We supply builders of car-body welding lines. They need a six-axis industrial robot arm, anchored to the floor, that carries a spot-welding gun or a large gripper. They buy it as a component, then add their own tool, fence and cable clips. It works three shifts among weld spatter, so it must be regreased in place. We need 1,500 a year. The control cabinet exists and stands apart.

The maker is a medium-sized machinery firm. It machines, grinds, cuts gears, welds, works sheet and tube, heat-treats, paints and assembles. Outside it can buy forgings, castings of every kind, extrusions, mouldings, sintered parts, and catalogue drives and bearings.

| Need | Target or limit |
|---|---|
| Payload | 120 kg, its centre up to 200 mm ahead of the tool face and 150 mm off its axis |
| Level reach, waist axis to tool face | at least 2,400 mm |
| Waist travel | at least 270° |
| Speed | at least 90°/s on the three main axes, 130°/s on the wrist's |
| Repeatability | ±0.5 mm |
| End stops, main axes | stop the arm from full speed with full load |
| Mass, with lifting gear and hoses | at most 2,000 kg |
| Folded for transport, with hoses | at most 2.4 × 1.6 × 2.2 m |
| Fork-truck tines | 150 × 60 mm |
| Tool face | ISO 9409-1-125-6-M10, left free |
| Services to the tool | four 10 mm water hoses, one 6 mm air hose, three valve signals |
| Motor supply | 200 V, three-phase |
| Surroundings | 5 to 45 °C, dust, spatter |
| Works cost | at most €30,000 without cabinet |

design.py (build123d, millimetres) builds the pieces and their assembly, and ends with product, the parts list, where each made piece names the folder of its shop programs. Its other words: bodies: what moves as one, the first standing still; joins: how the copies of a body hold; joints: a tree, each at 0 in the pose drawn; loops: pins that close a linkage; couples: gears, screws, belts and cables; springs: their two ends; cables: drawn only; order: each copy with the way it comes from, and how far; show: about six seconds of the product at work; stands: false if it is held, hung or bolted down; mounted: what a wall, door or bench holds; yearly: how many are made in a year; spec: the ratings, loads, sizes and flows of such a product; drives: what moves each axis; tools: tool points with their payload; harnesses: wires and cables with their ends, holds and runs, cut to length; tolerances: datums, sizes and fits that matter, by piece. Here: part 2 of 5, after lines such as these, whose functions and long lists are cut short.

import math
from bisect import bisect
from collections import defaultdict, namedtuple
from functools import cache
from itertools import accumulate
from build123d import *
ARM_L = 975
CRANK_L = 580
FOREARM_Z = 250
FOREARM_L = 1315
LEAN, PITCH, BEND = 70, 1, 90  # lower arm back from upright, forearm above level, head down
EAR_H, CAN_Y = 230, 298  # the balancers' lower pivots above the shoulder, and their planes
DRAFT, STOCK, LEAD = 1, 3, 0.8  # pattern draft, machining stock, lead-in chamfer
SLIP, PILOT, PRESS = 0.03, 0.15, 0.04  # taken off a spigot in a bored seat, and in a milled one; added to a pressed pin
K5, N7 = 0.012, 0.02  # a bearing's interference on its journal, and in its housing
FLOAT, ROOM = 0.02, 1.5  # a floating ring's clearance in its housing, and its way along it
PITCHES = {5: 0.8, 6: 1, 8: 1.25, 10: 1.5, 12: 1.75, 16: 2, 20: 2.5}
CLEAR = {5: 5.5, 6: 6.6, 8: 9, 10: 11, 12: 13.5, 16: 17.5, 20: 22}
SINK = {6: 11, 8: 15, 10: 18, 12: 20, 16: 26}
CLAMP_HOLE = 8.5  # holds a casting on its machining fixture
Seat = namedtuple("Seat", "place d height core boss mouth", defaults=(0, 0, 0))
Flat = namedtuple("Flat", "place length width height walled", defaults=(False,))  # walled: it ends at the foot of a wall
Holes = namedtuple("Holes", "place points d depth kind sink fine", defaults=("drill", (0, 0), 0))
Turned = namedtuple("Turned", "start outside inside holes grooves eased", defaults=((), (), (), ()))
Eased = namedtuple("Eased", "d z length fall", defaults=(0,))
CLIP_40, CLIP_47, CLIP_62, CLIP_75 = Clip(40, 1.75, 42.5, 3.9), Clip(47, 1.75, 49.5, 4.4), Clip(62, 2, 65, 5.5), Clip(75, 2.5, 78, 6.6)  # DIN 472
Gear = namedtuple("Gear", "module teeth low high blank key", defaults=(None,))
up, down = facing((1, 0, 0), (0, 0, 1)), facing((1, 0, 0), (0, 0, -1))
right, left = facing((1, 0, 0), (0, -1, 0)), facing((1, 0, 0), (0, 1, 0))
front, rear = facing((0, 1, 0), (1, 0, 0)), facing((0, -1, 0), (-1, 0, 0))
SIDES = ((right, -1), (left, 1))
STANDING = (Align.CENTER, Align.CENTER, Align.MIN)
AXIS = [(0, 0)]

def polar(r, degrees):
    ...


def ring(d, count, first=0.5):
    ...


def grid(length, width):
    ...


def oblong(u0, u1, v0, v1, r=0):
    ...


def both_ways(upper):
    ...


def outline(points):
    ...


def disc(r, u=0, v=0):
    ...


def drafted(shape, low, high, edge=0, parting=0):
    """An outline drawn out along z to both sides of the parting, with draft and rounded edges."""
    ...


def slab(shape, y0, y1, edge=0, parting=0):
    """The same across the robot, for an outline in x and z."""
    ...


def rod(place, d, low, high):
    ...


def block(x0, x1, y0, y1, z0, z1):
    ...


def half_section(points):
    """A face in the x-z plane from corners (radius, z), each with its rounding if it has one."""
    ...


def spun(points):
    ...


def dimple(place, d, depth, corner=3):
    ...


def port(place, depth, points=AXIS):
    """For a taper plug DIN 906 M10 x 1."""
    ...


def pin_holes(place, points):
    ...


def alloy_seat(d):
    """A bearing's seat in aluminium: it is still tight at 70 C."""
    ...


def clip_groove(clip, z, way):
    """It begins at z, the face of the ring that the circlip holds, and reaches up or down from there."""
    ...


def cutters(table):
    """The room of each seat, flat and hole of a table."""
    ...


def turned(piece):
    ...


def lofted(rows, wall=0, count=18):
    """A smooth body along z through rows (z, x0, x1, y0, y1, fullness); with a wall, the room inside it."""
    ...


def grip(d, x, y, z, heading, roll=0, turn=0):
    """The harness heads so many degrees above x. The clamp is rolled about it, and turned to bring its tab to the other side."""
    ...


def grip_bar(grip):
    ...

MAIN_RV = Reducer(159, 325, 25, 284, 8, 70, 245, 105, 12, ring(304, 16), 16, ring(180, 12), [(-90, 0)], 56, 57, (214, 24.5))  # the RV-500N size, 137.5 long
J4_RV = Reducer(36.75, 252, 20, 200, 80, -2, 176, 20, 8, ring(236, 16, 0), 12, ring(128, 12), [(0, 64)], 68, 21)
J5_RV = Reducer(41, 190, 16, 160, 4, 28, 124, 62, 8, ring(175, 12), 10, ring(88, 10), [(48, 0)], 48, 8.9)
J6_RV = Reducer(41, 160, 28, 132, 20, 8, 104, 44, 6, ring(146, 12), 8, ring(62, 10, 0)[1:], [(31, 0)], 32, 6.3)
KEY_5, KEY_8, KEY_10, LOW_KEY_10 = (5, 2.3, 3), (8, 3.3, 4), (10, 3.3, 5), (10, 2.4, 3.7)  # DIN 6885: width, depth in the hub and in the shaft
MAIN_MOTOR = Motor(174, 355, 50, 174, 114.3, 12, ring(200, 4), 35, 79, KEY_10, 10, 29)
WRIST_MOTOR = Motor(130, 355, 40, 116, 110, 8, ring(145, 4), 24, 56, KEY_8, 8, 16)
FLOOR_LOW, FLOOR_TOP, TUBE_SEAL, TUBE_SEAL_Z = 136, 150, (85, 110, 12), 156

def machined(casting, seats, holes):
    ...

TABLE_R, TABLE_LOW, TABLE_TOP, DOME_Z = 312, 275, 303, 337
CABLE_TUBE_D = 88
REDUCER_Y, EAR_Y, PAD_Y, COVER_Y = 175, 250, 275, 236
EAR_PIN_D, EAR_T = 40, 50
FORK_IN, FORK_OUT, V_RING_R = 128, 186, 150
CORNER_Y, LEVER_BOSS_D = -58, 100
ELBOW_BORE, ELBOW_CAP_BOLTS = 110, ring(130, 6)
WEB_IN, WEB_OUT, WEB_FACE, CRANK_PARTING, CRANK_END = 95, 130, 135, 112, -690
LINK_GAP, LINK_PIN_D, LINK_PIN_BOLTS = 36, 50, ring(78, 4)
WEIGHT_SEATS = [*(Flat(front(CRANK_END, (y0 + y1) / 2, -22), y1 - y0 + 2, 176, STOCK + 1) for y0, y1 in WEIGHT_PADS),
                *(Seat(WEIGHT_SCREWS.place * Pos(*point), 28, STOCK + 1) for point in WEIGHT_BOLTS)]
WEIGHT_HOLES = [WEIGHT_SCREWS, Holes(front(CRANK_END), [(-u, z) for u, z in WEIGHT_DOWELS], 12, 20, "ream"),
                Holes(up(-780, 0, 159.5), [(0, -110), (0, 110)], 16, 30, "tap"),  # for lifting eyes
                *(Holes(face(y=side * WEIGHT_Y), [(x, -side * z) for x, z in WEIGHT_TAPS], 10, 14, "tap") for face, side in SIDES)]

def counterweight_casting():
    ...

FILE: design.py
def make_counterweight():
    return machined(counterweight_casting(), WEIGHT_SEATS, WEIGHT_HOLES)


LINK_BEARING, LINK_EYE_R, LINK_W = (40, 74, 40), 50, 56
LINK_CLAMPS = [(0, 130), (0, ARM_L - 130)]
LINK_SEATS = [Seat(right(0, LINK_BEARING[2] / 2, z), LINK_BEARING[1] - PRESS, 49, 64, mouth=48) for z in (0, ARM_L)]
# Each bearing's outer ring lies between a shoulder and a circlip; the eye's mouth and its groove are to DIN 472
LINK_CLIPS = [right(0, -LINK_BEARING[2] / 2, z) for z in (0, ARM_L)]
LINK_SEATS += [Seat(place, CLIP_75.bore, (LINK_W - LINK_BEARING[2]) / 2 + 1, LINK_BEARING[1] - 1) for place in LINK_CLIPS]
LINK_GROOVES = [Seat(place, CLIP_75.groove, CLIP_75.thickness + 0.15) for place in LINK_CLIPS]
LINK_HOLES = [Holes(right(y=-22), LINK_CLAMPS, CLAMP_HOLE, 48)]


@cache
def link_casting():
    with BuildPart() as skin:
        add(slab(oblong(-24, 24, 0, ARM_L, 12), -22, 22, 8))
        add([slab(disc(LINK_EYE_R, 0, z), -LINK_W / 2, LINK_W / 2, 2) for z in (0, ARM_L)])
        fillet(skin.edges(Select.NEW), 3)
    with BuildPart() as room:
        add([slab(disc(34, 0, z), -55, 55) for z in (0, ARM_L)])
    return skin.part, room.part


def make_link():
    return machined(link_casting(), LINK_SEATS + LINK_GROOVES, LINK_HOLES)


# ---------------------------------------------------------------- elbow
BEAM_IN, BEAM_OUT, PIVOT_Y, DECK_Z, ELBOW_PIN_D = 105, 121, 124, 110, 60
BEAM = [(82, -78, 70), (82, DECK_Z + 5, 8), (-62, DECK_Z + 5, 8), (-74, 88, 8), (-430, 88, 100), (-520, 66, 50), (-642, 66, 20), (-642, -62, 20), (-420, -62, 200),
        (-280, -48, 200), (-110, -48, 60), (-50, -78, 60)]
WING = [(-140, 66, 10), (-140, 150, 14), (-235, 150, 40), (-500, 66, 8)]
DECK_T, DECK_BOLTS, DECK_DOWELS = 24, [(x, y) for x in (-28, 16, 60) for y in (-74, 74)], [(38, -48), (38, 48)]
PIN_LANDS, PIN_COLLAR_Y = (62, 64), 121  # the elbow pin's seats, right and left
CHANNEL_Y = 84  # the cables run between the gear case and the beams
FRAME_GRIPS = [grip(20, -56, -CHANNEL_Y, 38, 190), grip(15, -56, CHANNEL_Y, 40, 190, turn=180)]
FRAME_CLAMPS = [(-170, 10), (-440, 10)]
BOX_BOLTS = grid(92, 100)
WING_TAPS = Holes(front(-142.5), [(y, z) for y in (-149, 149) for z in (96, 112, 128)], 5, 10, "tap")  # for the user's cable clips
DECK_SCREWS = Holes(down(z=DECK_Z - DECK_T + 2), DECK_BOLTS, CLEAR[16], DECK_T + 8)
FRAME_SEATS = [Flat(up(10, 0, DECK_Z), 160, 260, 6), *(Seat(DECK_SCREWS.place * Pos(*point), 28, 3) for point in DECK_BOLTS),
               Seat(left(-CRANK_L, WEB_OUT), 116, STOCK + 1, 36), Seat(left(-CRANK_L, 69), LINK_PIN_D, 62, 38, mouth=61),
               Seat(right(-CRANK_L, -85), 70, 37, 38), Seat(right(-CRANK_L, 1 - LINK_GAP), LINK_PIN_D, 51, 38, mouth=50)]
FRAME_SEATS += [*(Seat(face(y=side * PIVOT_Y), 116, STOCK + 1, 46) for face, side in SIDES), Seat(left(y=PIN_COLLAR_Y), 72, 4, 50),
                Seat(right(y=-94), PIN_LANDS[0], 31, 50, mouth=30), Seat(left(y=94), PIN_LANDS[1], 28, 50, mouth=27)]
FRAME_HOLES = [*(Holes(face(y=side * BEAM_OUT), [(x, -side * z) for x, z in FRAME_CLAMPS], CLAMP_HOLE, 20) for face, side in SIDES),
               Holes(down(z=DECK_Z - DECK_T), [(15, -22), (15, 22)], CLAMP_HOLE, DECK_T), DECK_SCREWS, Holes(up(z=DECK_Z), DECK_DOWELS, 8, DECK_T + 2, "ream"),
               Holes(left(-CRANK_L, WEB_OUT), LINK_PIN_BOLTS, 8, 18, "tap"), Holes(right(-CRANK_L, -BEAM_OUT), BOX_BOLTS, 6, 18, "tap"),
               *(grip.tap for grip in FRAME_GRIPS), WING_TAPS]


@cache
def elbow_frame_casting():
    with BuildPart() as skin:
        add(slab(BEAM, -BEAM_OUT, BEAM_OUT, 5))
        add(slab(WING, -156, 156, 4))
        add(slab(oblong(-250, -150, 82, 132, 4), -158, 158))  # the name plates' pads
        add(slab(disc(56), -PIVOT_Y - STOCK, PIVOT_Y + STOCK))
        add(slab(disc(56, -CRANK_L), 0, WEB_OUT + STOCK))
    with BuildPart() as room:
        add(slab(oblong(-680, 120, -115, 185, 20), -BEAM_IN, BEAM_IN))
        add(slab(oblong(-520, -110, 86, 180, 10), -142, 142))
        add(block(-58, 79, -120, 120, DECK_Z - DECK_T, DECK_Z + STOCK), mode=Mode.SUBTRACT)
        add([dimple(up(15, y, DECK_Z), 22, 6) for y in (-22, 22)])
        add([rod(face(), 96, 95, 120) for face, _ in SIDES] + grip_bar(FRAME_GRIPS[0]) + grip_bar(FRAME_GRIPS[1])[1:], mode=Mode.SUBTRACT)
        add([rod(right(-CRANK_L), LEVER_BOSS_D, LINK_GAP, 120), rod(left(-CRANK_L), LEVER_BOSS_D, 70, 120)], mode=Mode.SUBTRACT)
        add([slab(disc(28), -160, 160), slab(disc(22, -CRANK_L), -160, 165)])
    return skin.part, room.part


def make_elbow_frame():
    return machined(elbow_frame_casting(), FRAME_SEATS, FRAME_HOLES)


HOUSING_REAR, HOUSING_FRONT, HOUSING_SIDE, HOUSING_TOP = -100, 85, 131, 385
ROLL_MOTOR_X, ROLL_MOTOR_Z, ROLL_IDLER_Z = -180, 35, 122.5
WRIST_MOTOR_X, WRIST_MOTOR_Y = -275, 66
WRIST_MOTOR_Z = FOREARM_Z - math.sqrt(106.25 ** 2 - WRIST_MOTOR_Y ** 2)
CASE_UPPER = [(137, 98, 16), (137, 236, 16), (92, 250, 20), (69, 339, 64), (-69, 339, 64), (-92, 250, 20), (-137, 236, 16), (-137, 98, 16)]
CASE_ROOM = [(127, 108, 16), (127, 228, 16), (83, 241, 20), (66, 331, 68), (-66, 331, 68), (-83, 241, 20), (-127, 228, 16), (-127, 108, 16)]
CASE_FLANGE = [(69, -54, 14), (69, 95, 6), (139, 95, 14), (139, 270, 20), (78, 358, 30), (-78, 358, 30), (-139, 270, 20), (-139, 95, 14), (-69, 95, 6), (-69, -54, 14)]
CASE_BOLTS = [(side * y, z) for y, z in ((45, -43), (122, 260), (72, 334)) for side in (-1, 1)]
# Beside the sump the motors cover the case, so there the screws go in from the front
SUMP_BOLTS = [(side * y, z) for y, z in ((58, 56), (122, 132)) for side in (-1, 1)]
SUMP_SCREWS = Holes(front(HOUSING_REAR + 16), SUMP_BOLTS, CLEAR[8], 21, sink=(18, 2))
CASE_DOWELS, CASE_GREASE_WAYS = [(-100, 297), (100, 297)], [(-60, 190), (60, 190), (-40, 305), (40, 305)]
HOUSING_OUTLET = port(Pos(20, 0, FOREARM_Z) * Rot(-45, 0, 0) * up(z=130), 24)
HOUSING_CLAMPS = Holes(rear(HOUSING_REAR + 6), CASE_GREASE_WAYS, CLAMP_HOLE, 20)
SIDE_PLATE_BOLTS, DRESS_BOLTS = grid(104, 100), grid(100, 70)
SLEEVE_BEARING, STUD_D = (60, 95, 18), 25
SLEEVE_SEAT = Seat(rear(HOUSING_REAR + 23, 0, FOREARM_Z), alloy_seat(SLEEVE_BEARING[1]), 24, 82, mouth=23)  # bored through from the reducer's side
HOUSING_SEATS = [Flat(rear(HOUSING_REAR, 0, 170), 300, 470, STOCK + 1),
                 SLEEVE_SEAT,
                 Seat(rear(HOUSING_REAR + 8, 0, ROLL_IDLER_Z), STUD_D, 9, mouth=8),
                 Flat(front(HOUSING_FRONT, 0, FOREARM_Z), 300, 310, STOCK + 1),
                 Seat(front(HOUSING_FRONT - 36, 0, FOREARM_Z), J4_RV.spigot, 37, J4_RV.spigot - 8, mouth=36),
                 Flat(down(15, 0, DECK_Z), 152, 200, 8), Flat(up(0, 0, HOUSING_TOP), 220, 130, 8),
                 *(Flat(face(8, side * HOUSING_SIDE, FOREARM_Z - 8), 170, 150, 8) for face, side in SIDES)]
HOUSING_HOLES = [Holes(rear(HOUSING_REAR), CASE_BOLTS, 8, 20, "tap"), Holes(rear(HOUSING_REAR + 8, 0, ROLL_IDLER_Z), [(0, 0)], 8, 18, "tap"),
                 Holes(front(HOUSING_FRONT, 0, FOREARM_Z), J4_RV.bolts, 8, 22, "tap"), Holes(down(z=DECK_Z), DECK_BOLTS, 16, 36, "tap"),
                 Holes(up(z=HOUSING_TOP), DRESS_BOLTS, 8, 16, "tap"),
                 *(Holes(face(0, side * HOUSING_SIDE, FOREARM_Z - 8), SIDE_PLATE_BOLTS, 8, 14, "tap") for face, side in SIDES),
                 pin_holes(rear(HOUSING_REAR), CASE_DOWELS), pin_holes(down(z=DECK_Z), DECK_DOWELS),
                 SUMP_SCREWS, HOUSING_OUTLET, HOUSING_CLAMPS]


@cache
def elbow_housing_casting():
    low, high = HOUSING_REAR - STOCK, HOUSING_FRONT + STOCK
    with BuildPart() as skin:
        add(front() * drafted(disc(132, 0, FOREARM_Z), low, high, 0, low))
        add(front() * drafted(CASE_FLANGE, low, HOUSING_REAR + 16, 3, low))
        add(front() * drafted(oblong(-92, 92, DECK_Z - 6, 180, 10), low, high - 10, 0, low))
        add(front() * drafted(oblong(-56, 56, 340, HOUSING_TOP + 5, 10), low, high - 10, 4, low))
        add(front() * drafted(oblong(-HOUSING_SIDE - 6, HOUSING_SIDE + 6, FOREARM_Z - 76, FOREARM_Z + 60, 10), low, high - 16, 4, low))
        add([dimple(rear(HOUSING_REAR, y, z), 18, 6) for y, z in CASE_GREASE_WAYS], mode=Mode.SUBTRACT)
    with BuildPart() as room:
        add(front(z=FOREARM_Z) * spun([(0, low - 35), (41, low - 35), (43, low), (43, -78), (106, -78, 12), (112, 40, 8), (97, 55), (97, high), (96.8, high + 2), (0, high + 2)]))
    return skin.part, room.part


def make_elbow_housing():
    return machined(elbow_housing_casting(), HOUSING_SEATS, HOUSING_HOLES)


MOTOR_FACES = [rear(ROLL_MOTOR_X, 0, ROLL_MOTOR_Z), *(rear(WRIST_MOTOR_X, side * WRIST_MOTOR_Y, WRIST_MOTOR_Z) for side in (-1, 1))]
CASE_SCREWS = Holes(rear(HOUSING_REAR - 12), CASE_BOLTS, CLEAR[8], 18)
CASE_NIPPLE = Holes(rear(WRIST_MOTOR_X, 0, 295), [(0, 0)], 6, 20, "tap")
CASE_SEATS = [Flat(front(HOUSING_REAR, 0, 152), 300, 430, STOCK + 1), Flat(rear(WRIST_MOTOR_X, 0, 218), 290, 260, STOCK + 1),
              Flat(MOTOR_FACES[0] * Pos(0, -4) * Rot(0, 0, 90), 140.6, 140, STOCK + 1, walled=True),
              *(Seat(face * Pos(0, 0, -18), WRIST_MOTOR.spigot, 19, 102, mouth=18) for face in MOTOR_FACES)]
CASE_HOLES = [CASE_SCREWS, CASE_NIPPLE, *(Holes(face, WRIST_MOTOR.bolts, 8, 22, "tap") for face in MOTOR_FACES), pin_holes(front(HOUSING_REAR), CASE_DOWELS),
              Holes(front(HOUSING_REAR), SUMP_BOLTS, 8, 22, "tap")]


@cache
def gear_case_casting():
    joint = HOUSING_REAR + STOCK
    with BuildPart() as skin:
        add(front() * drafted(CASE_FLANGE, HOUSING_REAR - 12, joint, 2, joint))
        add(front() * drafted([(y, max(z, 100), r) for y, z, r in CASE_UPPER], WRIST_MOTOR_X - STOCK, joint, 5, joint))
        add(front() * drafted(oblong(-67.5, 67.5, -33, 130, 14), ROLL_MOTOR_X - STOCK, joint, 2, joint))
    with BuildPart() as room:
        add(front() * drafted(CASE_ROOM, WRIST_MOTOR_X + 17, joint + 35, 8, joint))
        add(front() * drafted([(52, -22, 45), (63, 135, 10), (-63, 135, 10), (-52, -22, 45)], ROLL_MOTOR_X + 17, joint + 30, 6, joint))
        add([face * spun([(0, -25), (53, -25), (52, 4.5), (0, 4.5)]) for face in MOTOR_FACES])
        add([rear(joint, y, z) * spun([(0, 0), (10, 0), (9, 40, 6), (0, 40)]) for y, z in SUMP_BOLTS], mode=Mode.SUBTRACT)
    return skin.part, room.part


def make_gear_case():
    return machined(gear_case_casting(), CASE_SEATS, CASE_HOLES)


BOX_H = 54  # the box on the lever's end covers the link's nut, and has no terminals in it
BOX_SCREWS = Holes(up(z=BOX_H), BOX_BOLTS, CLEAR[6], BOX_H + 4)


@cache
def terminal_box_casting():
    with BuildPart() as skin:
        add(drafted(oblong(-58, 58, -62, 76, 8), 0, BOX_H, 3))
    with BuildPart() as room:
        add([drafted(oblong(-36, 36, -56, 70, 8), -24, BOX_H - 6, 4), drafted(oblong(-52, 52, -40, 40, 8), -20, BOX_H - 7, 4)])
    return skin.part, room.part


def make_terminal_box():
    return machined(terminal_box_casting(), [], [BOX_SCREWS])


# ---------------------------------------------------------------- forearm and wrist
FOREARM_R, FOREARM_WALL, FOREARM_END = 100, 10, 790
FOREARM_SEAT = HOUSING_FRONT + J4_RV.top
ROLL_BEARING, ROLL_SEAL = (160, 220, 25), (42, 80, 10)  # crossed rollers carry the forearm, and the reducer only turns it
# The shim behind the inner ring is ground to suit it, so that the ring stands proud of the journal by the nip and the carrier clamps it
ROLL_SHIM_T, NIP = 1, 0.04
FOREARM_SHOULDER, ROLL_SEAL_X = FOREARM_SEAT + ROLL_BEARING[2] + ROLL_SHIM_T, FOREARM_SEAT + 5
NECK_D, NECK_T, NECK_BOLTS, NECK_DOWEL = 160, 24, grid(180, 136) + grid(136, 180), [(0, 92)]
NECK_SCREWS = Holes(rear(FOREARM_END - NECK_T), NECK_BOLTS, CLEAR[10], NECK_T + 4)
NECK_BACK = Seat(NECK_SCREWS.place, 280, 2 * STOCK, boss=2 * FOREARM_R + 1)  # faced for the hardened washers, which press it with 120 MPa
FOREARM_SEATS = [Seat(rear(FOREARM_SEAT + NIP), 176, STOCK + 1, 70), Seat(rear(ROLL_SEAL_X + ROLL_SEAL[2]), ROLL_SEAL[1], 16, 70, mouth=15),
                 Seat(rear(FOREARM_SHOULDER), 206, 27, boss=ROLL_BEARING[0] + K5, mouth=26), Seat(rear(FOREARM_SHOULDER + 2), 222, 3, boss=180),
                 Seat(front(FOREARM_END + 5), 176, STOCK + 1, 130), Seat(front(FOREARM_END), 280, 9, boss=NECK_D - PILOT, mouth=5)]
FOREARM_PADS, FOREARM_PAD_Y = [(170, 250), (370, 520), (610, 758)], 104  # for the user's equipment
FOREARM_HOLES = [Holes(rear(FOREARM_SEAT), J4_RV.out_bolts, 12, 40, "tap"), pin_holes(rear(FOREARM_SEAT), J4_RV.pins), pin_holes(front(FOREARM_END), NECK_DOWEL), NECK_SCREWS,
                 Holes(left(y=FOREARM_PAD_Y), [(x, z) for x0, x1 in FOREARM_PADS for x in (x0 + 16, x1 - 16) for z in (-28, 28)], 8, 10, "tap"),
                 Holes(left(FOREARM_PADS[-1][0] + 36, FOREARM_PAD_Y), [(0, -28), (0, 28)], 6, 9, "tap")]


@cache
def forearm_casting():
    low, high, inner = FOREARM_SEAT - STOCK, FOREARM_END + 5 + STOCK, FOREARM_R - FOREARM_WALL
    with BuildPart() as skin:
        add(rod(front(), ROLL_BEARING[0] + 2 * STOCK, low, FOREARM_SHOULDER))
        add([rod(front(), 2 * FOREARM_R, FOREARM_SHOULDER - STOCK, FOREARM_END), rod(front(), NECK_D + 2 * STOCK, FOREARM_END, high)])
        for angle in range(45, 360, 90):  # a flat runs out along the tube behind each pair of screws
            extrude(Rot(angle, 0, 0) * right() * outline([(670, 101, 0), (710, 96, 200), (770, 96, 0), (770, 101, 0)]), 40, both=True, mode=Mode.SUBTRACT)
        extrude(front(FOREARM_END - NECK_T - STOCK) * outline(oblong(-104, 104, -104, 104, 34)), NECK_T + 2 * STOCK)
        add([slab(oblong(x0, x1, -42, 42, 8), 80, FOREARM_PAD_Y, 2, 80) for x0, x1 in FOREARM_PADS])
    with BuildPart() as room:
        add(front() * spun([(0, low - 70), (37, low - 65), (37, FOREARM_SEAT + 20), (50, FOREARM_SEAT + 50), (inner, FOREARM_SEAT + 50, 10), (inner, 670, 100),
                            (inner - 4, 710, 100), (inner - 4, FOREARM_END - 45, 20), (70, FOREARM_END - 15, 10), (70, high + 65), (0, high + 72)]))
    return skin.part, room.part


def make_forearm():
    return machined(forearm_casting(), [*FOREARM_SEATS, NECK_BACK], FOREARM_HOLES)


# The wrist's frame lies where its three axes meet.
NECK_X, CROSS_X, WRIST_IN, WRIST_OUT = FOREARM_END - FOREARM_L, -290, 92, 120
IDLER_X = CROSS_X / 2
BEND_SIDE = both_ways([(152, 140, 95), (-235, 128, 300), (-388, 66, 45)])
TWIST_SIDE = both_ways([(96, 96, 94), (-388, 96, 70)])
NECK = [(NECK_X - STOCK, -104, 104, -104, 104, 6), (-450, -103, 103, -106, 106, 6), (-380, -101, 101, -112, 112, 6), (-290, -108, 108, -114, 114, 6), (-170, -114, 114, -114, 114, 6)]
BEND_COVER_BOLTS = [(x, s * z) for x, z in ((136, 62), (55, 126), (-90, 121), (-225, 115), (-367, 55)) for s in (-1, 1)]
TWIST_COVER_BOLTS = [(x, s * z) for x, z in ((-72, 83), (-218, 83), (-363, 62)) for s in (-1, 1)]
GREASE_WAYS = [(-232, -60), (-232, 60)]
NECK_PLUG = port(right(-470, -105), 20)
NECK_PAD_Y = 108
NECK_PAD_TAPS = Holes(left(NECK_X + 30, NECK_PAD_Y), grid(20, 64), 6, 12, "tap")  # for the user's equipment
BIG_HOLDER_D, BIG_HOLDER_BOLTS, HOLDER_D, HOLDER_BOLTS = 118, ring(135, 4), 90, ring(108, 4)
WRIST_SEATS = [Flat(right(-118, -WRIST_OUT), 560, 300, STOCK + 1), Flat(left(-146, WRIST_OUT), 504, 210, STOCK + 1),
               Seat(right(y=1 - WRIST_IN), J5_RV.spigot, 30, J5_RV.spigot - 10, mouth=29), Seat(right(CROSS_X, -80), BIG_HOLDER_D, 41, BIG_HOLDER_D - 10, mouth=40),
               Seat(left(y=WRIST_IN - 1), HOLDER_D, 30, HOLDER_D - 10, mouth=29), Seat(left(CROSS_X, 78), HOLDER_D, 43, HOLDER_D - 10, mouth=42),
               *(Seat(face(IDLER_X, side * (WRIST_OUT - 8)), STUD_D, 9, mouth=8) for face, side in SIDES),
               Flat(rear(NECK_X), 220, 220, STOCK + 1), Seat(rear(NECK_X + 7), NECK_D, 8, 152, mouth=7),
               Seat(rear(CROSS_X - WRIST_OUT), 152, STOCK + 1, 108), Seat(rear(CROSS_X - 94), BIG_HOLDER_D, 27, 108, mouth=26)]
WRIST_HOLES = [*(Holes(face(y=side * (WRIST_OUT - 6)), GREASE_WAYS, CLAMP_HOLE, 50) for face, side in SIDES),
               Holes(right(y=-WRIST_OUT), J5_RV.bolts, 8, 18, "tap"), Holes(right(CROSS_X, -WRIST_OUT), BIG_HOLDER_BOLTS, 6, 13, "tap"),
               *(Holes(left(x, WRIST_OUT), HOLDER_BOLTS, 6, 13, "tap") for x in (0, CROSS_X)),
               *(Holes(face(IDLER_X, side * (WRIST_OUT - 8)), [(0, 0)], 8, 23, "tap") for face, side in SIDES),
               Holes(right(y=-WRIST_OUT), BEND_COVER_BOLTS, 6, 14, "tap"), Holes(left(y=WRIST_OUT), TWIST_COVER_BOLTS, 6, 14, "tap"),
               Holes(rear(NECK_X), NECK_BOLTS, 10, 27, "tap"), Holes(rear(CROSS_X - WRIST_OUT), BIG_HOLDER_BOLTS, 6, 13, "tap"), pin_holes(rear(NECK_X), NECK_DOWEL),
               NECK_PLUG, NECK_PAD_TAPS]


@cache
def wrist_housing_casting():
    out = WRIST_OUT + STOCK
    with BuildPart() as skin:
        add(Rot(0, 90, 0) * lofted(NECK, count=10))
        add(slab(BEND_SIDE, -out, 0))
        add(slab(TWIST_SIDE, 0, out))
        add(slab(oblong(NECK_X + 9, NECK_X + 54, -42, 42, 8), 95, NECK_PAD_Y, 1.5, 95))
        add([dimple(face(x, side * WRIST_OUT, z), 18, 6) for x, z in GREASE_WAYS for face, side in SIDES], mode=Mode.SUBTRACT)
    with BuildPart() as room:
        add(slab(both_ways([(195, 180, 20), (-200, 180, 20), (-210, 90, 150)]), -WRIST_IN, WRIST_IN, 8))
        add(slab(both_ways([(-224, 100, 20), (-385, 80, 30)]), -90, 90, 14))
        add(front() * spun([(0, NECK_X - 70), (77, NECK_X - 62), (77, NECK_X + 15), (88, NECK_X + 40, 10), (88, CROSS_X - out, 8), (56, CROSS_X - out), (56, -370), (0, -370)]))
        add([slab(disc(J5_RV.spigot / 2 - 2), -160, 0), slab(disc(BIG_HOLDER_D / 2 - 2, CROSS_X), -160, 0)])
        add([slab(disc(HOLDER_D / 2 - 2, x), 0, 160) for x in (0, CROSS_X)])
    return skin.part, room.part


def make_wrist_housing():
    return machined(wrist_housing_casting(), WRIST_SEATS, WRIST_HOLES)


COVER_WALL, BEND_COVER_H, TWIST_COVER_H = 6, 77, 60
BEND_COVER_SCREWS = Holes(up(z=BEND_COVER_H), BEND_COVER_BOLTS, CLEAR[6], BEND_COVER_H + 1, sink=(12, BEND_COVER_H - 59))
TWIST_COVER_SCREWS = Holes(up(z=TWIST_COVER_H), TWIST_COVER_BOLTS, CLEAR[6], TWIST_COVER_H + 1, sink=(12, TWIST_COVER_H - 49))
GREASE_PLUGS = port(up(z=BEND_COVER_H - 4), 14, [(5, -80), (5, 80), (-335, 0)])
COVER_TAPS = Holes(up(z=BEND_COVER_H), [(-247, -104), (-247, 104)], 6, 12, "tap", (7, 4))  # for the user's cable clips
TWIST_PLUGS = port(up(z=TWIST_COVER_H - 4), 14, [(-262, -44), (-262, 44)])
COVER_RIM = Flat(down(-118), 560, 300, STOCK + 1)
# The twist cover's nose has no screws. An O-ring seals its whole rim, in a groove that passes inside each screw
COVER_CORD, CORD_GROOVE, RIM_H = 2.5, (3, 2), 10
CORD_TRACK = both_ways([(89, 89, 87), *((x + dx, z, 20) for x, _ in TWIST_COVER_BOLTS[:4:2] for dx, z in ((32, 89), (10, 74), (-10, 74), (-32, 89))), (-329, 89, 20), (-381, 24, 20)])


def beside_cord(by):
    return Face(outline(CORD_TRACK).outer_wire().offset_2d(by))


def dished_cover(shape, height, bolts, edge, plugs):
    with BuildPart() as skin:
        add(drafted(shape, -STOCK, height, edge, -STOCK))
        for point in plugs:
            add(dimple(up(*point, height), 18, 4, 1), mode=Mode.SUBTRACT)
    with BuildPart() as room:
        add(drafted(Face(outline(shape).outer_wire().offset_2d(-COVER_WALL)), -35, height - COVER_WALL, edge - COVER_WALL, -STOCK))
        add([Pos(*point) * spun([(0, -40), (11, -40), (10, -STOCK), (12, height), (0, height)]) for point in bolts], mode=Mode.SUBTRACT)
        for point in plugs:
            add(dimple(up(*point, height), 26, 15), mode=Mode.SUBTRACT)
    return skin.part, room.part


def bend_cover_casting():
    skin, hollow = dished_cover(BEND_SIDE, BEND_COVER_H, BEND_COVER_BOLTS, 22, GREASE_PLUGS.points)
    with BuildPart() as room:
        add(hollow)
        add([dimple(COVER_TAPS.place * Pos(*point), 12, 20) for point in COVER_TAPS.points], mode=Mode.SUBTRACT)
    return skin, room.part


def twist_cover_casting():
    shell, hollow = dished_cover(TWIST_SIDE, TWIST_COVER_H, TWIST_COVER_BOLTS, 18, TWIST_PLUGS.points)
    with BuildPart() as skin:
        add(shell)
        add(up(z=TWIST_COVER_H) * spun([(0, 0), (12, 0), (7, 4, 6), (0, 4)]))  # the pip on J5's axis
    with BuildPart() as room:
        add(hollow)
        split(bisect_by=Plane.XY.offset(RIM_H))
        add(drafted(beside_cord(-5.5), -35, RIM_H + 5, 0, -STOCK))
    return skin.part, room.part


def make_bend_cover():
    return machined(bend_cover_casting(), [COVER_RIM], [GREASE_PLUGS, BEND_COVER_SCREWS, COVER_TAPS])


def make_twist_cover():
    width, depth = CORD_GROOVE
    with BuildPart() as cover:
        add(machined(twist_cover_casting(), [COVER_RIM], [TWIST_PLUGS, TWIST_COVER_SCREWS]))
        extrude(beside_cord(width / 2) - beside_cord(-width / 2), depth, both=True, mode=Mode.SUBTRACT)
    return cover.part


# The head's x runs along J6.
HEAD_FRONT, HEAD_TAIL, HEAD_SIDE = 160, -150, 80
HEAD_SEAT = WRIST_OUT + J5_RV.flange - J5_RV.top
HEAD = [(0, HEAD_TAIL - STOCK), (74, HEAD_TAIL - STOCK), (76, -95, 30), (78, 100, 20), (87, 122, 6), (87, HEAD_FRONT + STOCK), (0, HEAD_FRONT + STOCK)]
HEAD_RIBS = [(both_ways([(80, 60, 6), (58, 95, 20), (-122, 95, 8), (-128, 60, 4)]), 11), (both_ways([(-30, 80, 6), (-72, 104, 10), (-124, 104, 6), (-130, 60, 4)]), 22)]
HEAD_BEARING, INPUT_BEARING, TAIL_BOLTS = (80, 110, 16), (25, 47, 12), ring(130, 4)
HEAD_SEAL, HEAD_SEAL_Y, HEAD_BEARING_Y = (80, 110, 10), 74, 56  # a lip seal outside the bearing keeps the head's grease
HEAD_INLET = port(up(95, 0, 78.2), 19)  # J6's grease goes in here, and out through the tool flange
HEAD_SEATS = [Seat(front(HEAD_FRONT), 180, STOCK + 1, 120), Seat(front(HEAD_FRONT - 22), J6_RV.spigot, 23, 122, mouth=22),
              Seat(front(66), alloy_seat(INPUT_BEARING[1]), 15, 38, mouth=14),
              Seat(rear(HEAD_TAIL), 154, STOCK + 1, 104), Seat(rear(HEAD_TAIL + 6), 114, 7, 104, mouth=6),
              Seat(right(y=-HEAD_SEAT), J5_RV.out_d, 11, mouth=10),
              Seat(left(y=HEAD_BEARING_Y), alloy_seat(HEAD_BEARING[1]), 29, 96, mouth=28)]
HEAD_HOLES = [Holes(front(HEAD_FRONT), J6_RV.bolts, 6, 16, "tap"), Holes(rear(HEAD_TAIL), TAIL_BOLTS, 6, 15, "tap"),
              Holes(right(y=-HEAD_SEAT), J5_RV.out_bolts, 10, 31, "tap"), pin_holes(right(y=-HEAD_SEAT), J5_RV.pins), HEAD_INLET]


@cache
def head_casting():
    with BuildPart() as skin:
        add(front() * spun(HEAD))
        add(slab(both_ways([(112, 50, 20), (45, 90, 60), (-45, 90, 60), (-125, 40, 20)]), -HEAD_SIDE - 4, HEAD_SIDE + 4, 10))
        for shape, half in HEAD_RIBS:
            add(slab(shape, -half, half, 3))
    with BuildPart() as room:
        add(front() * spun([(0, HEAD_TAIL - 55), (54, HEAD_TAIL - 50), (54, HEAD_TAIL + 22), (64, HEAD_TAIL + 34, 8), (64, -75, 8), (48, -58, 8), (48, 60, 5), (20, 60), (20, 80),
                            (62, 80, 8), (63, HEAD_FRONT + 50), (0, HEAD_FRONT + 56)]))
        add(slab(both_ways([(56, 72, 30), (-70, 72, 40)]), -46, HEAD_BEARING_Y - 6, 10))
        add(slab(disc(51), 0, 120))
    return skin.part, room.part


def make_head():
    return machined(head_casting(), HEAD_SEATS, HEAD_HOLES)


TAIL_CAP_H = 35
TAIL_CAP_SCREWS = Holes(up(z=TAIL_CAP_H), TAIL_BOLTS, CLEAR[6], 40, sink=(SINK[6], 8))
TAIL_CAP_PLUG = port(up(z=TAIL_CAP_H), 14)
TAIL_CAP_SEATS = [Seat(down(), 156, 6, boss=114 - PILOT)]


def tail_cap_casting():
    with BuildPart() as skin:
        revolve(half_section([(0, TAIL_CAP_H), (74, TAIL_CAP_H, 4), (75, -STOCK), (60, -STOCK), (59.5, -5), (0, -5)]), Axis.Z)
        split(bisect_by=Plane((-54, 0, TAIL_CAP_H), z_dir=(-1, 0, 1)), keep=Keep.BOTTOM)
    return skin.part, drafted(disc(52), -30, TAIL_CAP_H - 11, 6, -STOCK)


def make_tail_cap():
    return machined(tail_cap_casting(), TAIL_CAP_SEATS, [TAIL_CAP_SCREWS, TAIL_CAP_PLUG])


# The motor adapter stands on the reducer's flange.
ADAPTER_H, ADAPTER_FLANGE = 65, 22
ADAPTER_SCREWS = Holes(up(z=ADAPTER_FLANGE), MAIN_RV.bolts, CLEAR[12], 28)
ADAPTER_NIPPLE, ADAPTER_VENT = Holes(up(0, 100, ADAPTER_H), AXIS, 6, 28, "tap"), port(up(0, -100, ADAPTER_H), 28)  # grease in, air out
ADAPTER_SEATS = [Seat(down(), 332, STOCK + 1, 268), Seat(down(z=MAIN_RV.back + 2), MAIN_RV.spigot, 11, 222, mouth=10),
                 Seat(up(z=ADAPTER_H), 266, STOCK + 1, 100), Seat(up(z=ADAPTER_H - 8), MAIN_MOTOR.spigot, 9, 104, mouth=8)]
ADAPTER_HOLES = [ADAPTER_SCREWS, ADAPTER_NIPPLE, ADAPTER_VENT, Holes(up(z=ADAPTER_H), MAIN_MOTOR.bolts, 12, 28, "tap")]


@cache
def motor_adapter_casting():
    with BuildPart() as skin:
        revolve(half_section([(0, -STOCK), (163, -STOCK), (162, ADAPTER_FLANGE), (132, ADAPTER_FLANGE, 5), (129, ADAPTER_H + STOCK, 8), (0, ADAPTER_H + STOCK)]), Axis.Z)
    with BuildPart() as room:
        revolve(half_section([(0, -30), (137, -30), (139, -STOCK), (138, 7), (115, 7), (112, 42, 6), (54, 42), (52, ADAPTER_H + 30), (0, ADAPTER_H + 30)]), Axis.Z)
    return skin.part, room.part


def make_motor_adapter():
    return machined(motor_adapter_casting(), ADAPTER_SEATS, ADAPTER_HOLES)


# ---------------------------------------------------------------- spur gears
# They dip in semi-fluid grease, NLGI 00. The fastest, J6's train, reaches 11 m/s in the seconds of a move.
# They are finish-hobbed in tempered steel and only the teeth are induction-hardened, so no disc is quenched. The flanks aren't ground
PRESSURE_ANGLE, BACKLASH = 20, 0.06
TRAIN_HUB, TRAIN_LOW, TRAIN_HIGH = 126, 146, 160  # from the wrist's middle plane
SHOULDER_L = 8  # of a motor's shaft, above its face


def tip(module, teeth):
    return module * (teeth + 2)


def wrist_pinion(teeth, high):
    return Gear(2.5, teeth, high - 20, high, Turned(SHOULDER_L, [(40, high - 20), (tip(2.5, teeth), high)], [(WRIST_MOTOR.shaft_d, high)]), KEY_8)


WAIST_PINION = Gear(3, 17, 0, 30, Turned(0, [(tip(3, 17), 30), (43, 134)], [(18, 12), (11, 63), (MAIN_MOTOR.shaft_d, 134)]))
WAIST_GEAR = Gear(3, 85, 0, 28, Turned(0, [(tip(3, 85), 28)], [(120 - PRESS, 28)]), KEY_10)
ROLL_PINION, TWIST_PINION, BEND_PINION = wrist_pinion(24, 57), wrist_pinion(33, 58), wrist_pinion(28, 95)
IDLER_BEARING, IDLER_LIP, IDLER_W = (35, 62, 20), 3, 30  # two rows of balls, so that an idler can't tilt

IDLER_BORE, IDLER_GROOVES = [(54, IDLER_LIP), (62 - N7, IDLER_W)], [clip_groove(CLIP_62, IDLER_LIP + IDLER_BEARING[2], 1)]
ROLL_IDLER = Gear(2.5, 46, 6, 26, Turned(0, [(74, 6), (tip(2.5, 46), 26), (74, IDLER_W)], IDLER_BORE, (), IDLER_GROOVES))
# The bend shaft's rear bearing floats in the roll gear, since the aluminium forearm grows more than the shaft.
ROLL_GEAR = Gear(2.5, 56, 23, 43, Turned(0, [(70, 23), (tip(2.5, 56), 43), (80, 59)], [(50 - PRESS, 45 - ROOM), (62 + FLOAT, 59)]), KEY_8)
BEND_GEAR = Gear(2.5, 57, 21, 41, Turned(0, [(45, 2), (52, 21), (tip(2.5, 57), 41)], [(35, 41)]), LOW_KEY_10)
TWIST_GEAR = Gear(2.5, 52, 5, 25, Turned(0, [(32, 5), (tip(2.5, 52), 25)], [(17, 25)]), KEY_5)
TRAIN_GEAR = Gear(2.5, 58, 20, 34, Turned(0, [(44, 20), (tip(2.5, 58), 34)], [(25, 34)]), KEY_8)
TRAIN_IDLER = Gear(2.5, 58, 9, 23, Turned(0, [(74, 9), (tip(2.5, 58), 23), (74, IDLER_W)], IDLER_BORE, (), IDLER_GROOVES))

# A keyway along z on the +x side: its floor, its width, and the centres of its round ends.
Keyway = namedtuple("Keyway", "floor width low high")
PINION_SLOT = Keyway(15, KEY_10[0], 78, 138)


def keyway(d, key, low, high):
    return Keyway(d / 2 - key[2], key[0], low + key[0] / 2, high - key[0] / 2)


def keyway_face(way):
    return front(way.floor) * outline(oblong(-way.width / 2, way.width / 2, way.low - way.width / 2, way.high + way.width / 2, way.width / 2))


def half_tooth(module, teeth, r):
    """Half a tooth's angle at radius r, in degrees."""
    angle = math.radians(PRESSURE_ANGLE)
    roll = math.acos(min(module * teeth / 2 * math.cos(angle) / r, 1))
    return math.degrees((math.pi / 2 - BACKLASH / module) / teeth + math.tan(angle) - angle - math.tan(roll) + roll)


def tooth_gaps(module, teeth):
    """What the hob takes away: a ring whose inner edge is the involute teeth, the first tooth on +x."""
    root, top = module * (teeth / 2 - 1.25), tip(module, teeth) / 2 + 0.3
    radii = [root + (top - root) * k / 6 for k in range(7)]
    flanks = [[Vector(*polar(r, 360 * k / teeth + side * half_tooth(module, teeth, r))) for r in radii[::-side]] for k in range(teeth) for side in (-1, 1)]
    edges = [edge for flank, following in zip(flanks, flanks[1:] + flanks[:1]) for edge in (Edge.make_spline(flank), Edge.make_line(flank[-1], following[0]))]
    return Face(Wire.make_circle(top + 2), [Wire(edges)])


def lathe_piece(piece, keyways=()):
    with BuildPart() as part:
        revolve(turned(piece), Axis.Z)
        for d, low, high, inside in piece.grooves:
            revolve(half_section(oblong(0 if inside else d, d / 2, low, high)), Axis.Z, mode=Mode.SUBTRACT)
        for way in keyways:
            extrude(keyway_face(way), 20, mode=Mode.SUBTRACT)
        if piece.holes:
            add(cutters(piece.holes), mode=Mode.SUBTRACT)
    return part.part


def spur_gear(gear, keyways=()):
    with BuildPart() as part:
        add(lathe_piece(gear.blank, keyways))
        extrude(Pos(0, 0, gear.low) * tooth_gaps(gear.module, gear.teeth), gear.high - gear.low, dir=(0, 0, 1), mode=Mode.SUBTRACT)
        if gear.key:
            add(block(0, gear.blank.inside[0][0] / 2 + gear.key[1], -gear.key[0] / 2, gear.key[0] / 2, -1, 200), mode=Mode.SUBTRACT)
    return part.part


def make_waist_pinion():
    return spur_gear(WAIST_PINION, [PINION_SLOT])


def make_waist_gear():
    return spur_gear(WAIST_GEAR)


def make_roll_pinion():
    return spur_gear(ROLL_PINION)


def make_roll_idler():
    return spur_gear(ROLL_IDLER)


def make_roll_gear():
    return spur_gear(ROLL_GEAR)


def make_bend_pinion():
    return spur_gear(BEND_PINION)


def make_bend_gear():
    return spur_gear(BEND_GEAR)


def make_twist_pinion():
    return spur_gear(TWIST_PINION)


def make_twist_gear():
    return spur_gear(TWIST_GEAR)


def make_train_gear():
    return spur_gear(TRAIN_GEAR)


def make_train_idler():
    return spur_gear(TRAIN_IDLER)


# ---------------------------------------------------------------- shafts, pins and holders
MITRE_A, MITRE_B = (3, 36, 35, 43, 84), (2.5, 24, 17, 22, 48)  # module, teeth, bore; face and back from the apex
SHAFT_BEARING, EYE_BEARING, ELBOW_BEARING = (35, 62, 14), (30, 47, 22, 18), (ELBOW_PIN_D, ELBOW_BORE, 23.75)
# The inner shaft is located by a ball bearing in the large mitre gear's face, and floats in a needle bearing at its rear
TWIST_BEARING, NEEDLE_BEARING, NEEDLE_RACE_L = (17, 40, 12), (20, 26, 16), 20
MITRE_FLOOR, MITRE_SCREW_Z = MITRE_B[4] + TWIST_BEARING[2], 70
JOURNAL, BUSH_BORE = SHAFT_BEARING[0] + K5, 26 - PRESS
SHIM = 0.5  # chosen at assembly: it sets a mitre pair's backlash, or the elbow bearings' preload
SHORT = 0.2  # a journal ends short of its hub, so that the washer clamps
APEX_X = FOREARM_L + CROSS_X
BEND_GEAR_Z = APEX_X - HOUSING_REAR + ROLL_GEAR.blank.outside[-1][1]  # the long shafts are measured back from the apex
BEND_NUT_Z = BEND_GEAR_Z + BEND_GEAR.high
TUBE_FRONT, TUBE_REAR, TUBE_BORE = MITRE_FLOOR + 0.5, BEND_NUT_Z + 10, 22
TWIST_GEAR_Z = TUBE_REAR + 2


def with_end_taps(start, steps, low=8, high=8):
    """low and high: the thread in each end, if it has one."""
    return Turned(start, steps, (), [Holes(end, AXIS, d, 18, "tap") for end, d in ((down(z=start), low), (up(z=steps[-1][1]), high)) if d])


def holder(first, step, d, flange_d, bolts, bore=alloy_seat(SHAFT_BEARING[1])):
    """Its two bearings lie between a circlip at first and the lip. The shim under its flange sets the mitre gear."""
    top = WRIST_OUT + 10
    return Turned(first - 7, [(HEAD_BEARING[0] - SLIP, step), (d - PILOT, WRIST_OUT + SHIM), (flange_d, top)], [(bore, TRAIN_HUB), (54, top)],
                  [Holes(up(z=top), bolts, CLEAR[6], 11)], [clip_groove(CLIP_62, first, -1)])


CROSS_END, TWIST_FIRST = [(42, TRAIN_HUB - 14), (JOURNAL, TRAIN_HUB - SHORT), (25 - SLIP, TRAIN_HIGH - SHORT)], 50
TRAIN_KEYWAY, MITRE_A_KEYWAY, MITRE_B_KEYWAY = keyway(25, KEY_8, 130, 155), keyway(35, LOW_KEY_10, 61.8, 83.8), keyway(17, KEY_5, 26, 44)
BEND_CROSS_SHAFT = with_end_taps(MITRE_FLOOR + SHORT, [(JOURNAL, MITRE_A[4] + 14), *CROSS_END])
TWIST_CROSS_SHAFT = with_end_taps(MITRE_B[3] + SHORT, [(17 - SLIP, MITRE_B[4]), (JOURNAL, TWIST_FIRST + 14), *CROSS_END], 6)
STUB_END = 600  # the hollow shaft is pressed together here, round a bush that carries no gear and only keeps the inner shaft from whipping
MIDDLE_BUSH_Z = STUB_END + 34
BEND_STUB = Turned(TUBE_FRONT, [(JOURNAL, TRAIN_HUB), (40, STUB_END), (32 + 2 * PRESS, STUB_END + 30)], [(TUBE_BORE, STUB_END + 30)])
LAND = (APEX_X - ROLL_SEAL_X - 25, APEX_X - ROLL_SEAL_X + 8)  # the roll seal's land, hardened and ground; the shaft behind it passes the lip freely
BEND_SHAFT = Turned(STUB_END, [(45, LAND[0]), (ROLL_SEAL[0], LAND[1]), (40, BEND_GEAR_Z - 14), (35 - FLOAT, BEND_NUT_Z - 4), (35 - FLOAT, TUBE_REAR, 1.5)],
                    [(32, MIDDLE_BUSH_Z), (BUSH_BORE, MIDDLE_BUSH_Z + 22), (TUBE_BORE, TUBE_REAR - 17), (NEEDLE_BEARING[1] - PRESS, TUBE_REAR)],
                    eased=[Eased(ROLL_SEAL[0], LAND[1], 4, 1)])
TWIST_SHAFT = with_end_taps(MITRE_B[3] + SHORT, [(17 - FLOAT, MITRE_FLOOR), (19.95, TWIST_GEAR_Z - NEEDLE_RACE_L), (17 - FLOAT, TWIST_GEAR_Z + TWIST_GEAR.high - SHORT)], 6, 6)
BEND_GEAR_KEYWAY = keyway(35, LOW_KEY_10, BEND_GEAR_Z + 6, BEND_GEAR_Z + 28)
TWIST_SHAFT_KEYWAYS = [MITRE_B_KEYWAY, keyway(17, KEY_5, TWIST_GEAR_Z + 3, TWIST_GEAR_Z + 21)]
LARGE_HOLDER = holder(MITRE_A[4], 90, BIG_HOLDER_D, 150, BIG_HOLDER_BOLTS)
SMALL_HOLDER = holder(TWIST_FIRST, HEAD_SIDE + ROOM, HOLDER_D, 124, HOLDER_BOLTS)
# The head turns on this one. Its nose is the head seal's land, hardened and ground
HEAD_HOLDER = holder(TWIST_FIRST, HEAD_SEAL_Y + HEAD_SEAL[2] + 2, HOLDER_D, 124, HOLDER_BOLTS,
                     SHAFT_BEARING[1] - N7)._replace(eased=[Eased(HEAD_BEARING[0] - SLIP, SMALL_HOLDER.start, 5, 1.3)])
BEARING_GAP = TRAIN_HUB - MITRE_A[4] - 2 * SHAFT_BEARING[2]
BEARING_SPACER = Turned(0, [(42, BEARING_GAP)], [(35.2, BEARING_GAP)])  # carries the mitre gear's thrust
STUD_L = TRAIN_LOW - WRIST_OUT - TRAIN_IDLER.low + IDLER_LIP
STUD_END = STUD_L + IDLER_BEARING[2]
IDLER_STUD = Turned(-7, [(STUD_D - SLIP, 0), (42, STUD_L), (JOURNAL, STUD_END - SHORT)], [(CLEAR[8], STUD_END - SHORT)])
# The cable tube hangs by its collar. Its lower end is the seal's land, hardened and ground
TUBE_END = FLOOR_LOW + 4 - DOME_Z
CABLE_TUBE = Turned(TUBE_END, [(TUBE_SEAL[0], -16), (CABLE_TUBE_D + 2 * PRESS, 0), (96, 6)], [(78, 6)], eased=[Eased(TUBE_SEAL[0], TUBE_END, 5, 1.3)])
ROLL_RING_D = 2 * (HOUSING_TOP - FOREARM_Z - 1)  # the roll ring stays 1 clear of the dress plate
# Its lip clamps the roll bearing's outer ring on the reducer's flange. Beside the ring it stays 0.3 off that flange, so the narrowest ring is clamped too.
ROLL_RING = Turned(1, [(ROLL_RING_D, 54)], [(J4_RV.d + SLIP, J4_RV.flange + 0.3), (ROLL_BEARING[1] + FLOAT, J4_RV.flange + ROLL_BEARING[2]), (204, 54)],
                   [Holes(up(z=54), J4_RV.bolts, CLEAR[8], 35, sink=(SINK[8], 9))], eased=[Eased(ROLL_RING_D, 54, 7)])
# The tool face is ISO 9409-1-125-6-M10: recess 80 H7, pin hole 10 H7.
TOOL_BOLTS, TOOL_T, TOOL_FLOOR = ring(125, 6, 0), 30, 22
# J6's old grease leaves at the rim, between hose collar and tool. Its way slants in under the recess, between two screws
TOOL_PLUG = Holes(Rot(0, 0, 162) * front(81.5, 0, 23.4) * Rot(-16, 0, 0), AXIS, 10, 15, "tap", (11, 3), 1)
TOOL_WAY = Holes(TOOL_PLUG.place, AXIS, 5, 76)
TOOL_FLANGE = Turned(0, [(160, TOOL_T)], [(J6_RV.out_d, 4), (0, TOOL_FLOOR), (80, TOOL_T)],
                     [Holes(up(z=TOOL_FLOOR), J6_RV.out_bolts, CLEAR[8], 19, sink=(SINK[8], 9)), Holes(up(z=TOOL_T), TOOL_BOLTS, 10, 22, "tap"),
                      Holes(up(z=TOOL_T), [(0, 62.5)], 10, 16, "ream"), Holes(up(z=TOOL_FLOOR), J6_RV.pins, 8, 20, "ream"), TOOL_PLUG, TOOL_WAY])
ELBOW_CAP_SPIGOT = 12
# Each step of the elbow pin passes the bores before its own freely. A bolt in its end draws it the last 29 mm, up to the collar
ELBOW_PIN = Turned(-171, [(ELBOW_PIN_D + K5, SHIM - PIVOT_Y), (PIN_LANDS[0] + SLIP, -93), (PIN_LANDS[0] + 0.3, 95), (PIN_LANDS[1] + SLIP, PIN_COLLAR_Y), (70, PIVOT_Y - SHIM), (ELBOW_PIN_D + K5, 171)], (),
                   [Holes(end, AXIS, 16, 30, "tap") for end in (down(z=-171), up(z=171))])
SPACER_L = FORK_OUT - ELBOW_CAP_SPIGOT - ELBOW_BEARING[2] - PIVOT_Y
ELBOW_SPACER = Turned(0, [(80, SPACER_L)], [(ELBOW_PIN_D + 0.2, SPACER_L)])


def eye_journal(y):
    return [(36, CAN_Y - EYE_BEARING[2] / 2 - y), (EYE_BEARING[0] + K5, CAN_Y + EYE_BEARING[2] / 2 - SHORT - y)]


ELBOW_CAP = with_end_taps(SHIM - ELBOW_CAP_SPIGOT, [(ELBOW_BORE - N7 - PILOT, 0), (150, 14), (50, 88), *eye_journal(FORK_OUT)], low=0)
ELBOW_CAP.holes.append(Holes(up(z=14), ELBOW_CAP_BOLTS, CLEAR[8], 15, sink=(SINK[8], 8)))
CAP_NIPPLE = Holes(up(38, 0, 14), AXIS, 6, 26, "tap")  # greases the elbow bearing; it lies under the balancer's eye, clear of the can
ELBOW_CAP.holes.append(CAP_NIPPLE)
EAR_PIN = with_end_taps(-EAR_T - 11, [(30, 3 - EAR_T, 1.5), (30, 7 - EAR_T), (EAR_PIN_D + PRESS, 0), (84, 26), *eye_journal(EAR_Y)], low=0)
LINK_NUT_Y = -86
LINK_PIN = Turned(LINK_NUT_Y - WEB_OUT - 11, [(40, LINK_NUT_Y - WEB_OUT + 4, 1.5), (LINK_BEARING[0] + K5, LINK_BEARING[2] / 2 - WEB_OUT), (LINK_PIN_D - 3 * SLIP, 0), (100, 10)], (),
                  [Holes(up(z=10), LINK_PIN_BOLTS, CLEAR[8], 11)])
SLEEVE_L = -LINK_NUT_Y - LINK_BEARING[2] / 2
LINK_SLEEVE = Turned(0, [(LINK_PIN_D - 3 * SLIP, SLEEVE_L)], [(LINK_BEARING[0] + K5 + SLIP, SLEEVE_L)])

# ---------------------------------------------------------------- balancers
CAN_D, CAN_BORE, CAN_END, CAN_LID, CAN_EDGE = 190, 174, 658, 8, 5
CAN_FIT = CAN_BORE - 2  # a drawn tube's bore strays by 0.7 each way
EYE_BACK, EYE_W, EYE_T = 62, 76, 40
ROD_D, ROD_L, PISTON_BOSS, PISTON_T, END_T = 25, 547, 13, 24, 26
Coil = namedtuple("Coil", "outer wire coils seat")  # seat: the height of the step that it stands on at each end
OUTER_SPRING, INNER_SPRING, SPRING_FREE = Coil(168, 18, 11, 0), Coil(123, 13, 15, 5), 540  # 43 N/mm together
EYE_SPAN = math.sqrt(ARM_L ** 2 + EAR_H ** 2 - 2 * ARM_L * EAR_H * math.cos(math.radians(LEAN)))
SPRING_START = EYE_SPAN - EYE_BACK - ROD_L - PISTON_BOSS
SPRING_L = CAN_END - END_T - SPRING_START
CAN_L = CAN_END - EYE_BACK - 2 * CAN_LID
STUD_IN, ROD_THREAD, ROD_END = -28, 13, ROD_L + 50
CAN_NIPPLE = Holes(down(), [(0, 75)], 6, 19, "tap")  # greases the bore
CAN_HEAD = Turned(STUD_IN, [(20, -5, PITCHES[20]), (20, 0), (CAN_D, CAN_LID), (CAN_FIT, 16)], (), [CAN_NIPPLE], eased=[Eased(CAN_D, 0, CAN_EDGE)])
# The band only keeps the piston off the tube, and has 0.7 of play in the narrowest one
WIPER, GUIDE_BAND, BAND_Z = (ROD_D, 35, 7), (CAN_BORE - 4.4, CAN_BORE - 1.4, 15), 18


def spring_pilots(z):
    """Two steps that centre the springs; the outer one stands at z."""
    return [(coil.outer - 2 * coil.wire - 2, z - coil.seat) for coil in (INNER_SPRING, OUTER_SPRING)]


CAN_FOOT = Turned(-PISTON_BOSS, [*spring_pilots(0), (CAN_FIT, END_T - CAN_LID), (CAN_D, END_T)], [(32 - PRESS, END_T - WIPER[2]), (WIPER[1], END_T)],
                  eased=[Eased(CAN_D, END_T, CAN_EDGE)])
BALANCER_ROD = Turned(STUD_IN, [(20, ROD_THREAD, PITCHES[20]), (20, ROD_THREAD + 5), (ROD_D - 0.06, ROD_L), (20, ROD_L + PISTON_T - 3), (20, ROD_END, PITCHES[20])])
AIR_HOLES = Holes(up(z=PISTON_T), ring(70, 4), 14, PISTON_T + 2)  # the swept air passes here, at under 0.01 bar
PISTON = Turned(0, [*spring_pilots(PISTON_BOSS), (CAN_BORE - 2.6, 38)], [(20.5, PISTON_T), (120, 38)], [AIR_HOLES], [(GUIDE_BAND[0], BAND_Z, BAND_Z + GUIDE_BAND[2] + 0.2, False)])
EYE = both_ways([(EYE_BACK, EYE_W / 2, 3), (-24, EYE_W / 2, 3), (-42, 20, 3)])
EYE_RING = EYE_BEARING[3] / 2  # the bearing's outer ring lies between a shoulder and a circlip
EYE_SEATS = [Seat(up(z=-EYE_T / 2 - 1), 42, EYE_T + 2), Seat(up(z=-EYE_RING), EYE_BEARING[1] - N7, EYE_T / 2 + EYE_RING + 1, 42, mouth=EYE_T / 2 + EYE_RING)]
EYE_GROOVE = clip_groove(CLIP_47, EYE_RING, 1)
EYE_TAP = Holes(front(EYE_BACK), AXIS, 20, 32, "tap", (21, 6))


def make_bend_cross_shaft():
    return lathe_piece(BEND_CROSS_SHAFT, [MITRE_A_KEYWAY, TRAIN_KEYWAY])


def make_twist_cross_shaft():
    return lathe_piece(TWIST_CROSS_SHAFT, [MITRE_B_KEYWAY, TRAIN_KEYWAY])


def make_bend_shaft():
    return lathe_piece(BEND_SHAFT, [BEND_GEAR_KEYWAY])


def make_bend_stub():
    return lathe_piece(BEND_STUB, [MITRE_A_KEYWAY])


def make_twist_shaft():
    return lathe_piece(TWIST_SHAFT, TWIST_SHAFT_KEYWAYS)


def make_large_holder():
    return lathe_piece(LARGE_HOLDER)


def make_small_holder():
    return lathe_piece(SMALL_HOLDER)


def make_head_holder():
    return lathe_piece(HEAD_HOLDER)


def make_bearing_spacer():
    return lathe_piece(BEARING_SPACER)


def make_idler_stud():
    return lathe_piece(IDLER_STUD)


def make_cable_tube():
    return lathe_piece(CABLE_TUBE)


def make_roll_ring():
    return lathe_piece(ROLL_RING)


def make_tool_flange():
    return lathe_piece(TOOL_FLANGE)


def make_elbow_pin():
    return lathe_piece(ELBOW_PIN)


def make_elbow_spacer():
    return lathe_piece(ELBOW_SPACER)


def make_elbow_cap():
    return lathe_piece(ELBOW_CAP)


def make_ear_pin():
    return lathe_piece(EAR_PIN)


def make_link_pin():
    return lathe_piece(LINK_PIN)


def make_link_sleeve():
    return lathe_piece(LINK_SLEEVE)


def make_can_head():
    return lathe_piece(CAN_HEAD)


def make_can_foot():
    return lathe_piece(CAN_FOOT)


def make_balancer_rod():
    return lathe_piece(BALANCER_ROD)


def make_piston():
    return lathe_piece(PISTON)


def sleeve(d, bore, length):
    with BuildPart() as part:
        Cylinder(d / 2, length, align=STANDING)
        Hole(bore / 2)
    return part.part


def make_can_tube():
    return sleeve(CAN_D, CAN_BORE, CAN_L)


def make_outer_spring():
    return sleeve(OUTER_SPRING.outer, OUTER_SPRING.outer - 2 * OUTER_SPRING.wire, SPRING_L)


def make_inner_spring():
    return sleeve(INNER_SPRING.outer, INNER_SPRING.outer - 2 * INNER_SPRING.wire, SPRING_L - 2 * INNER_SPRING.seat)
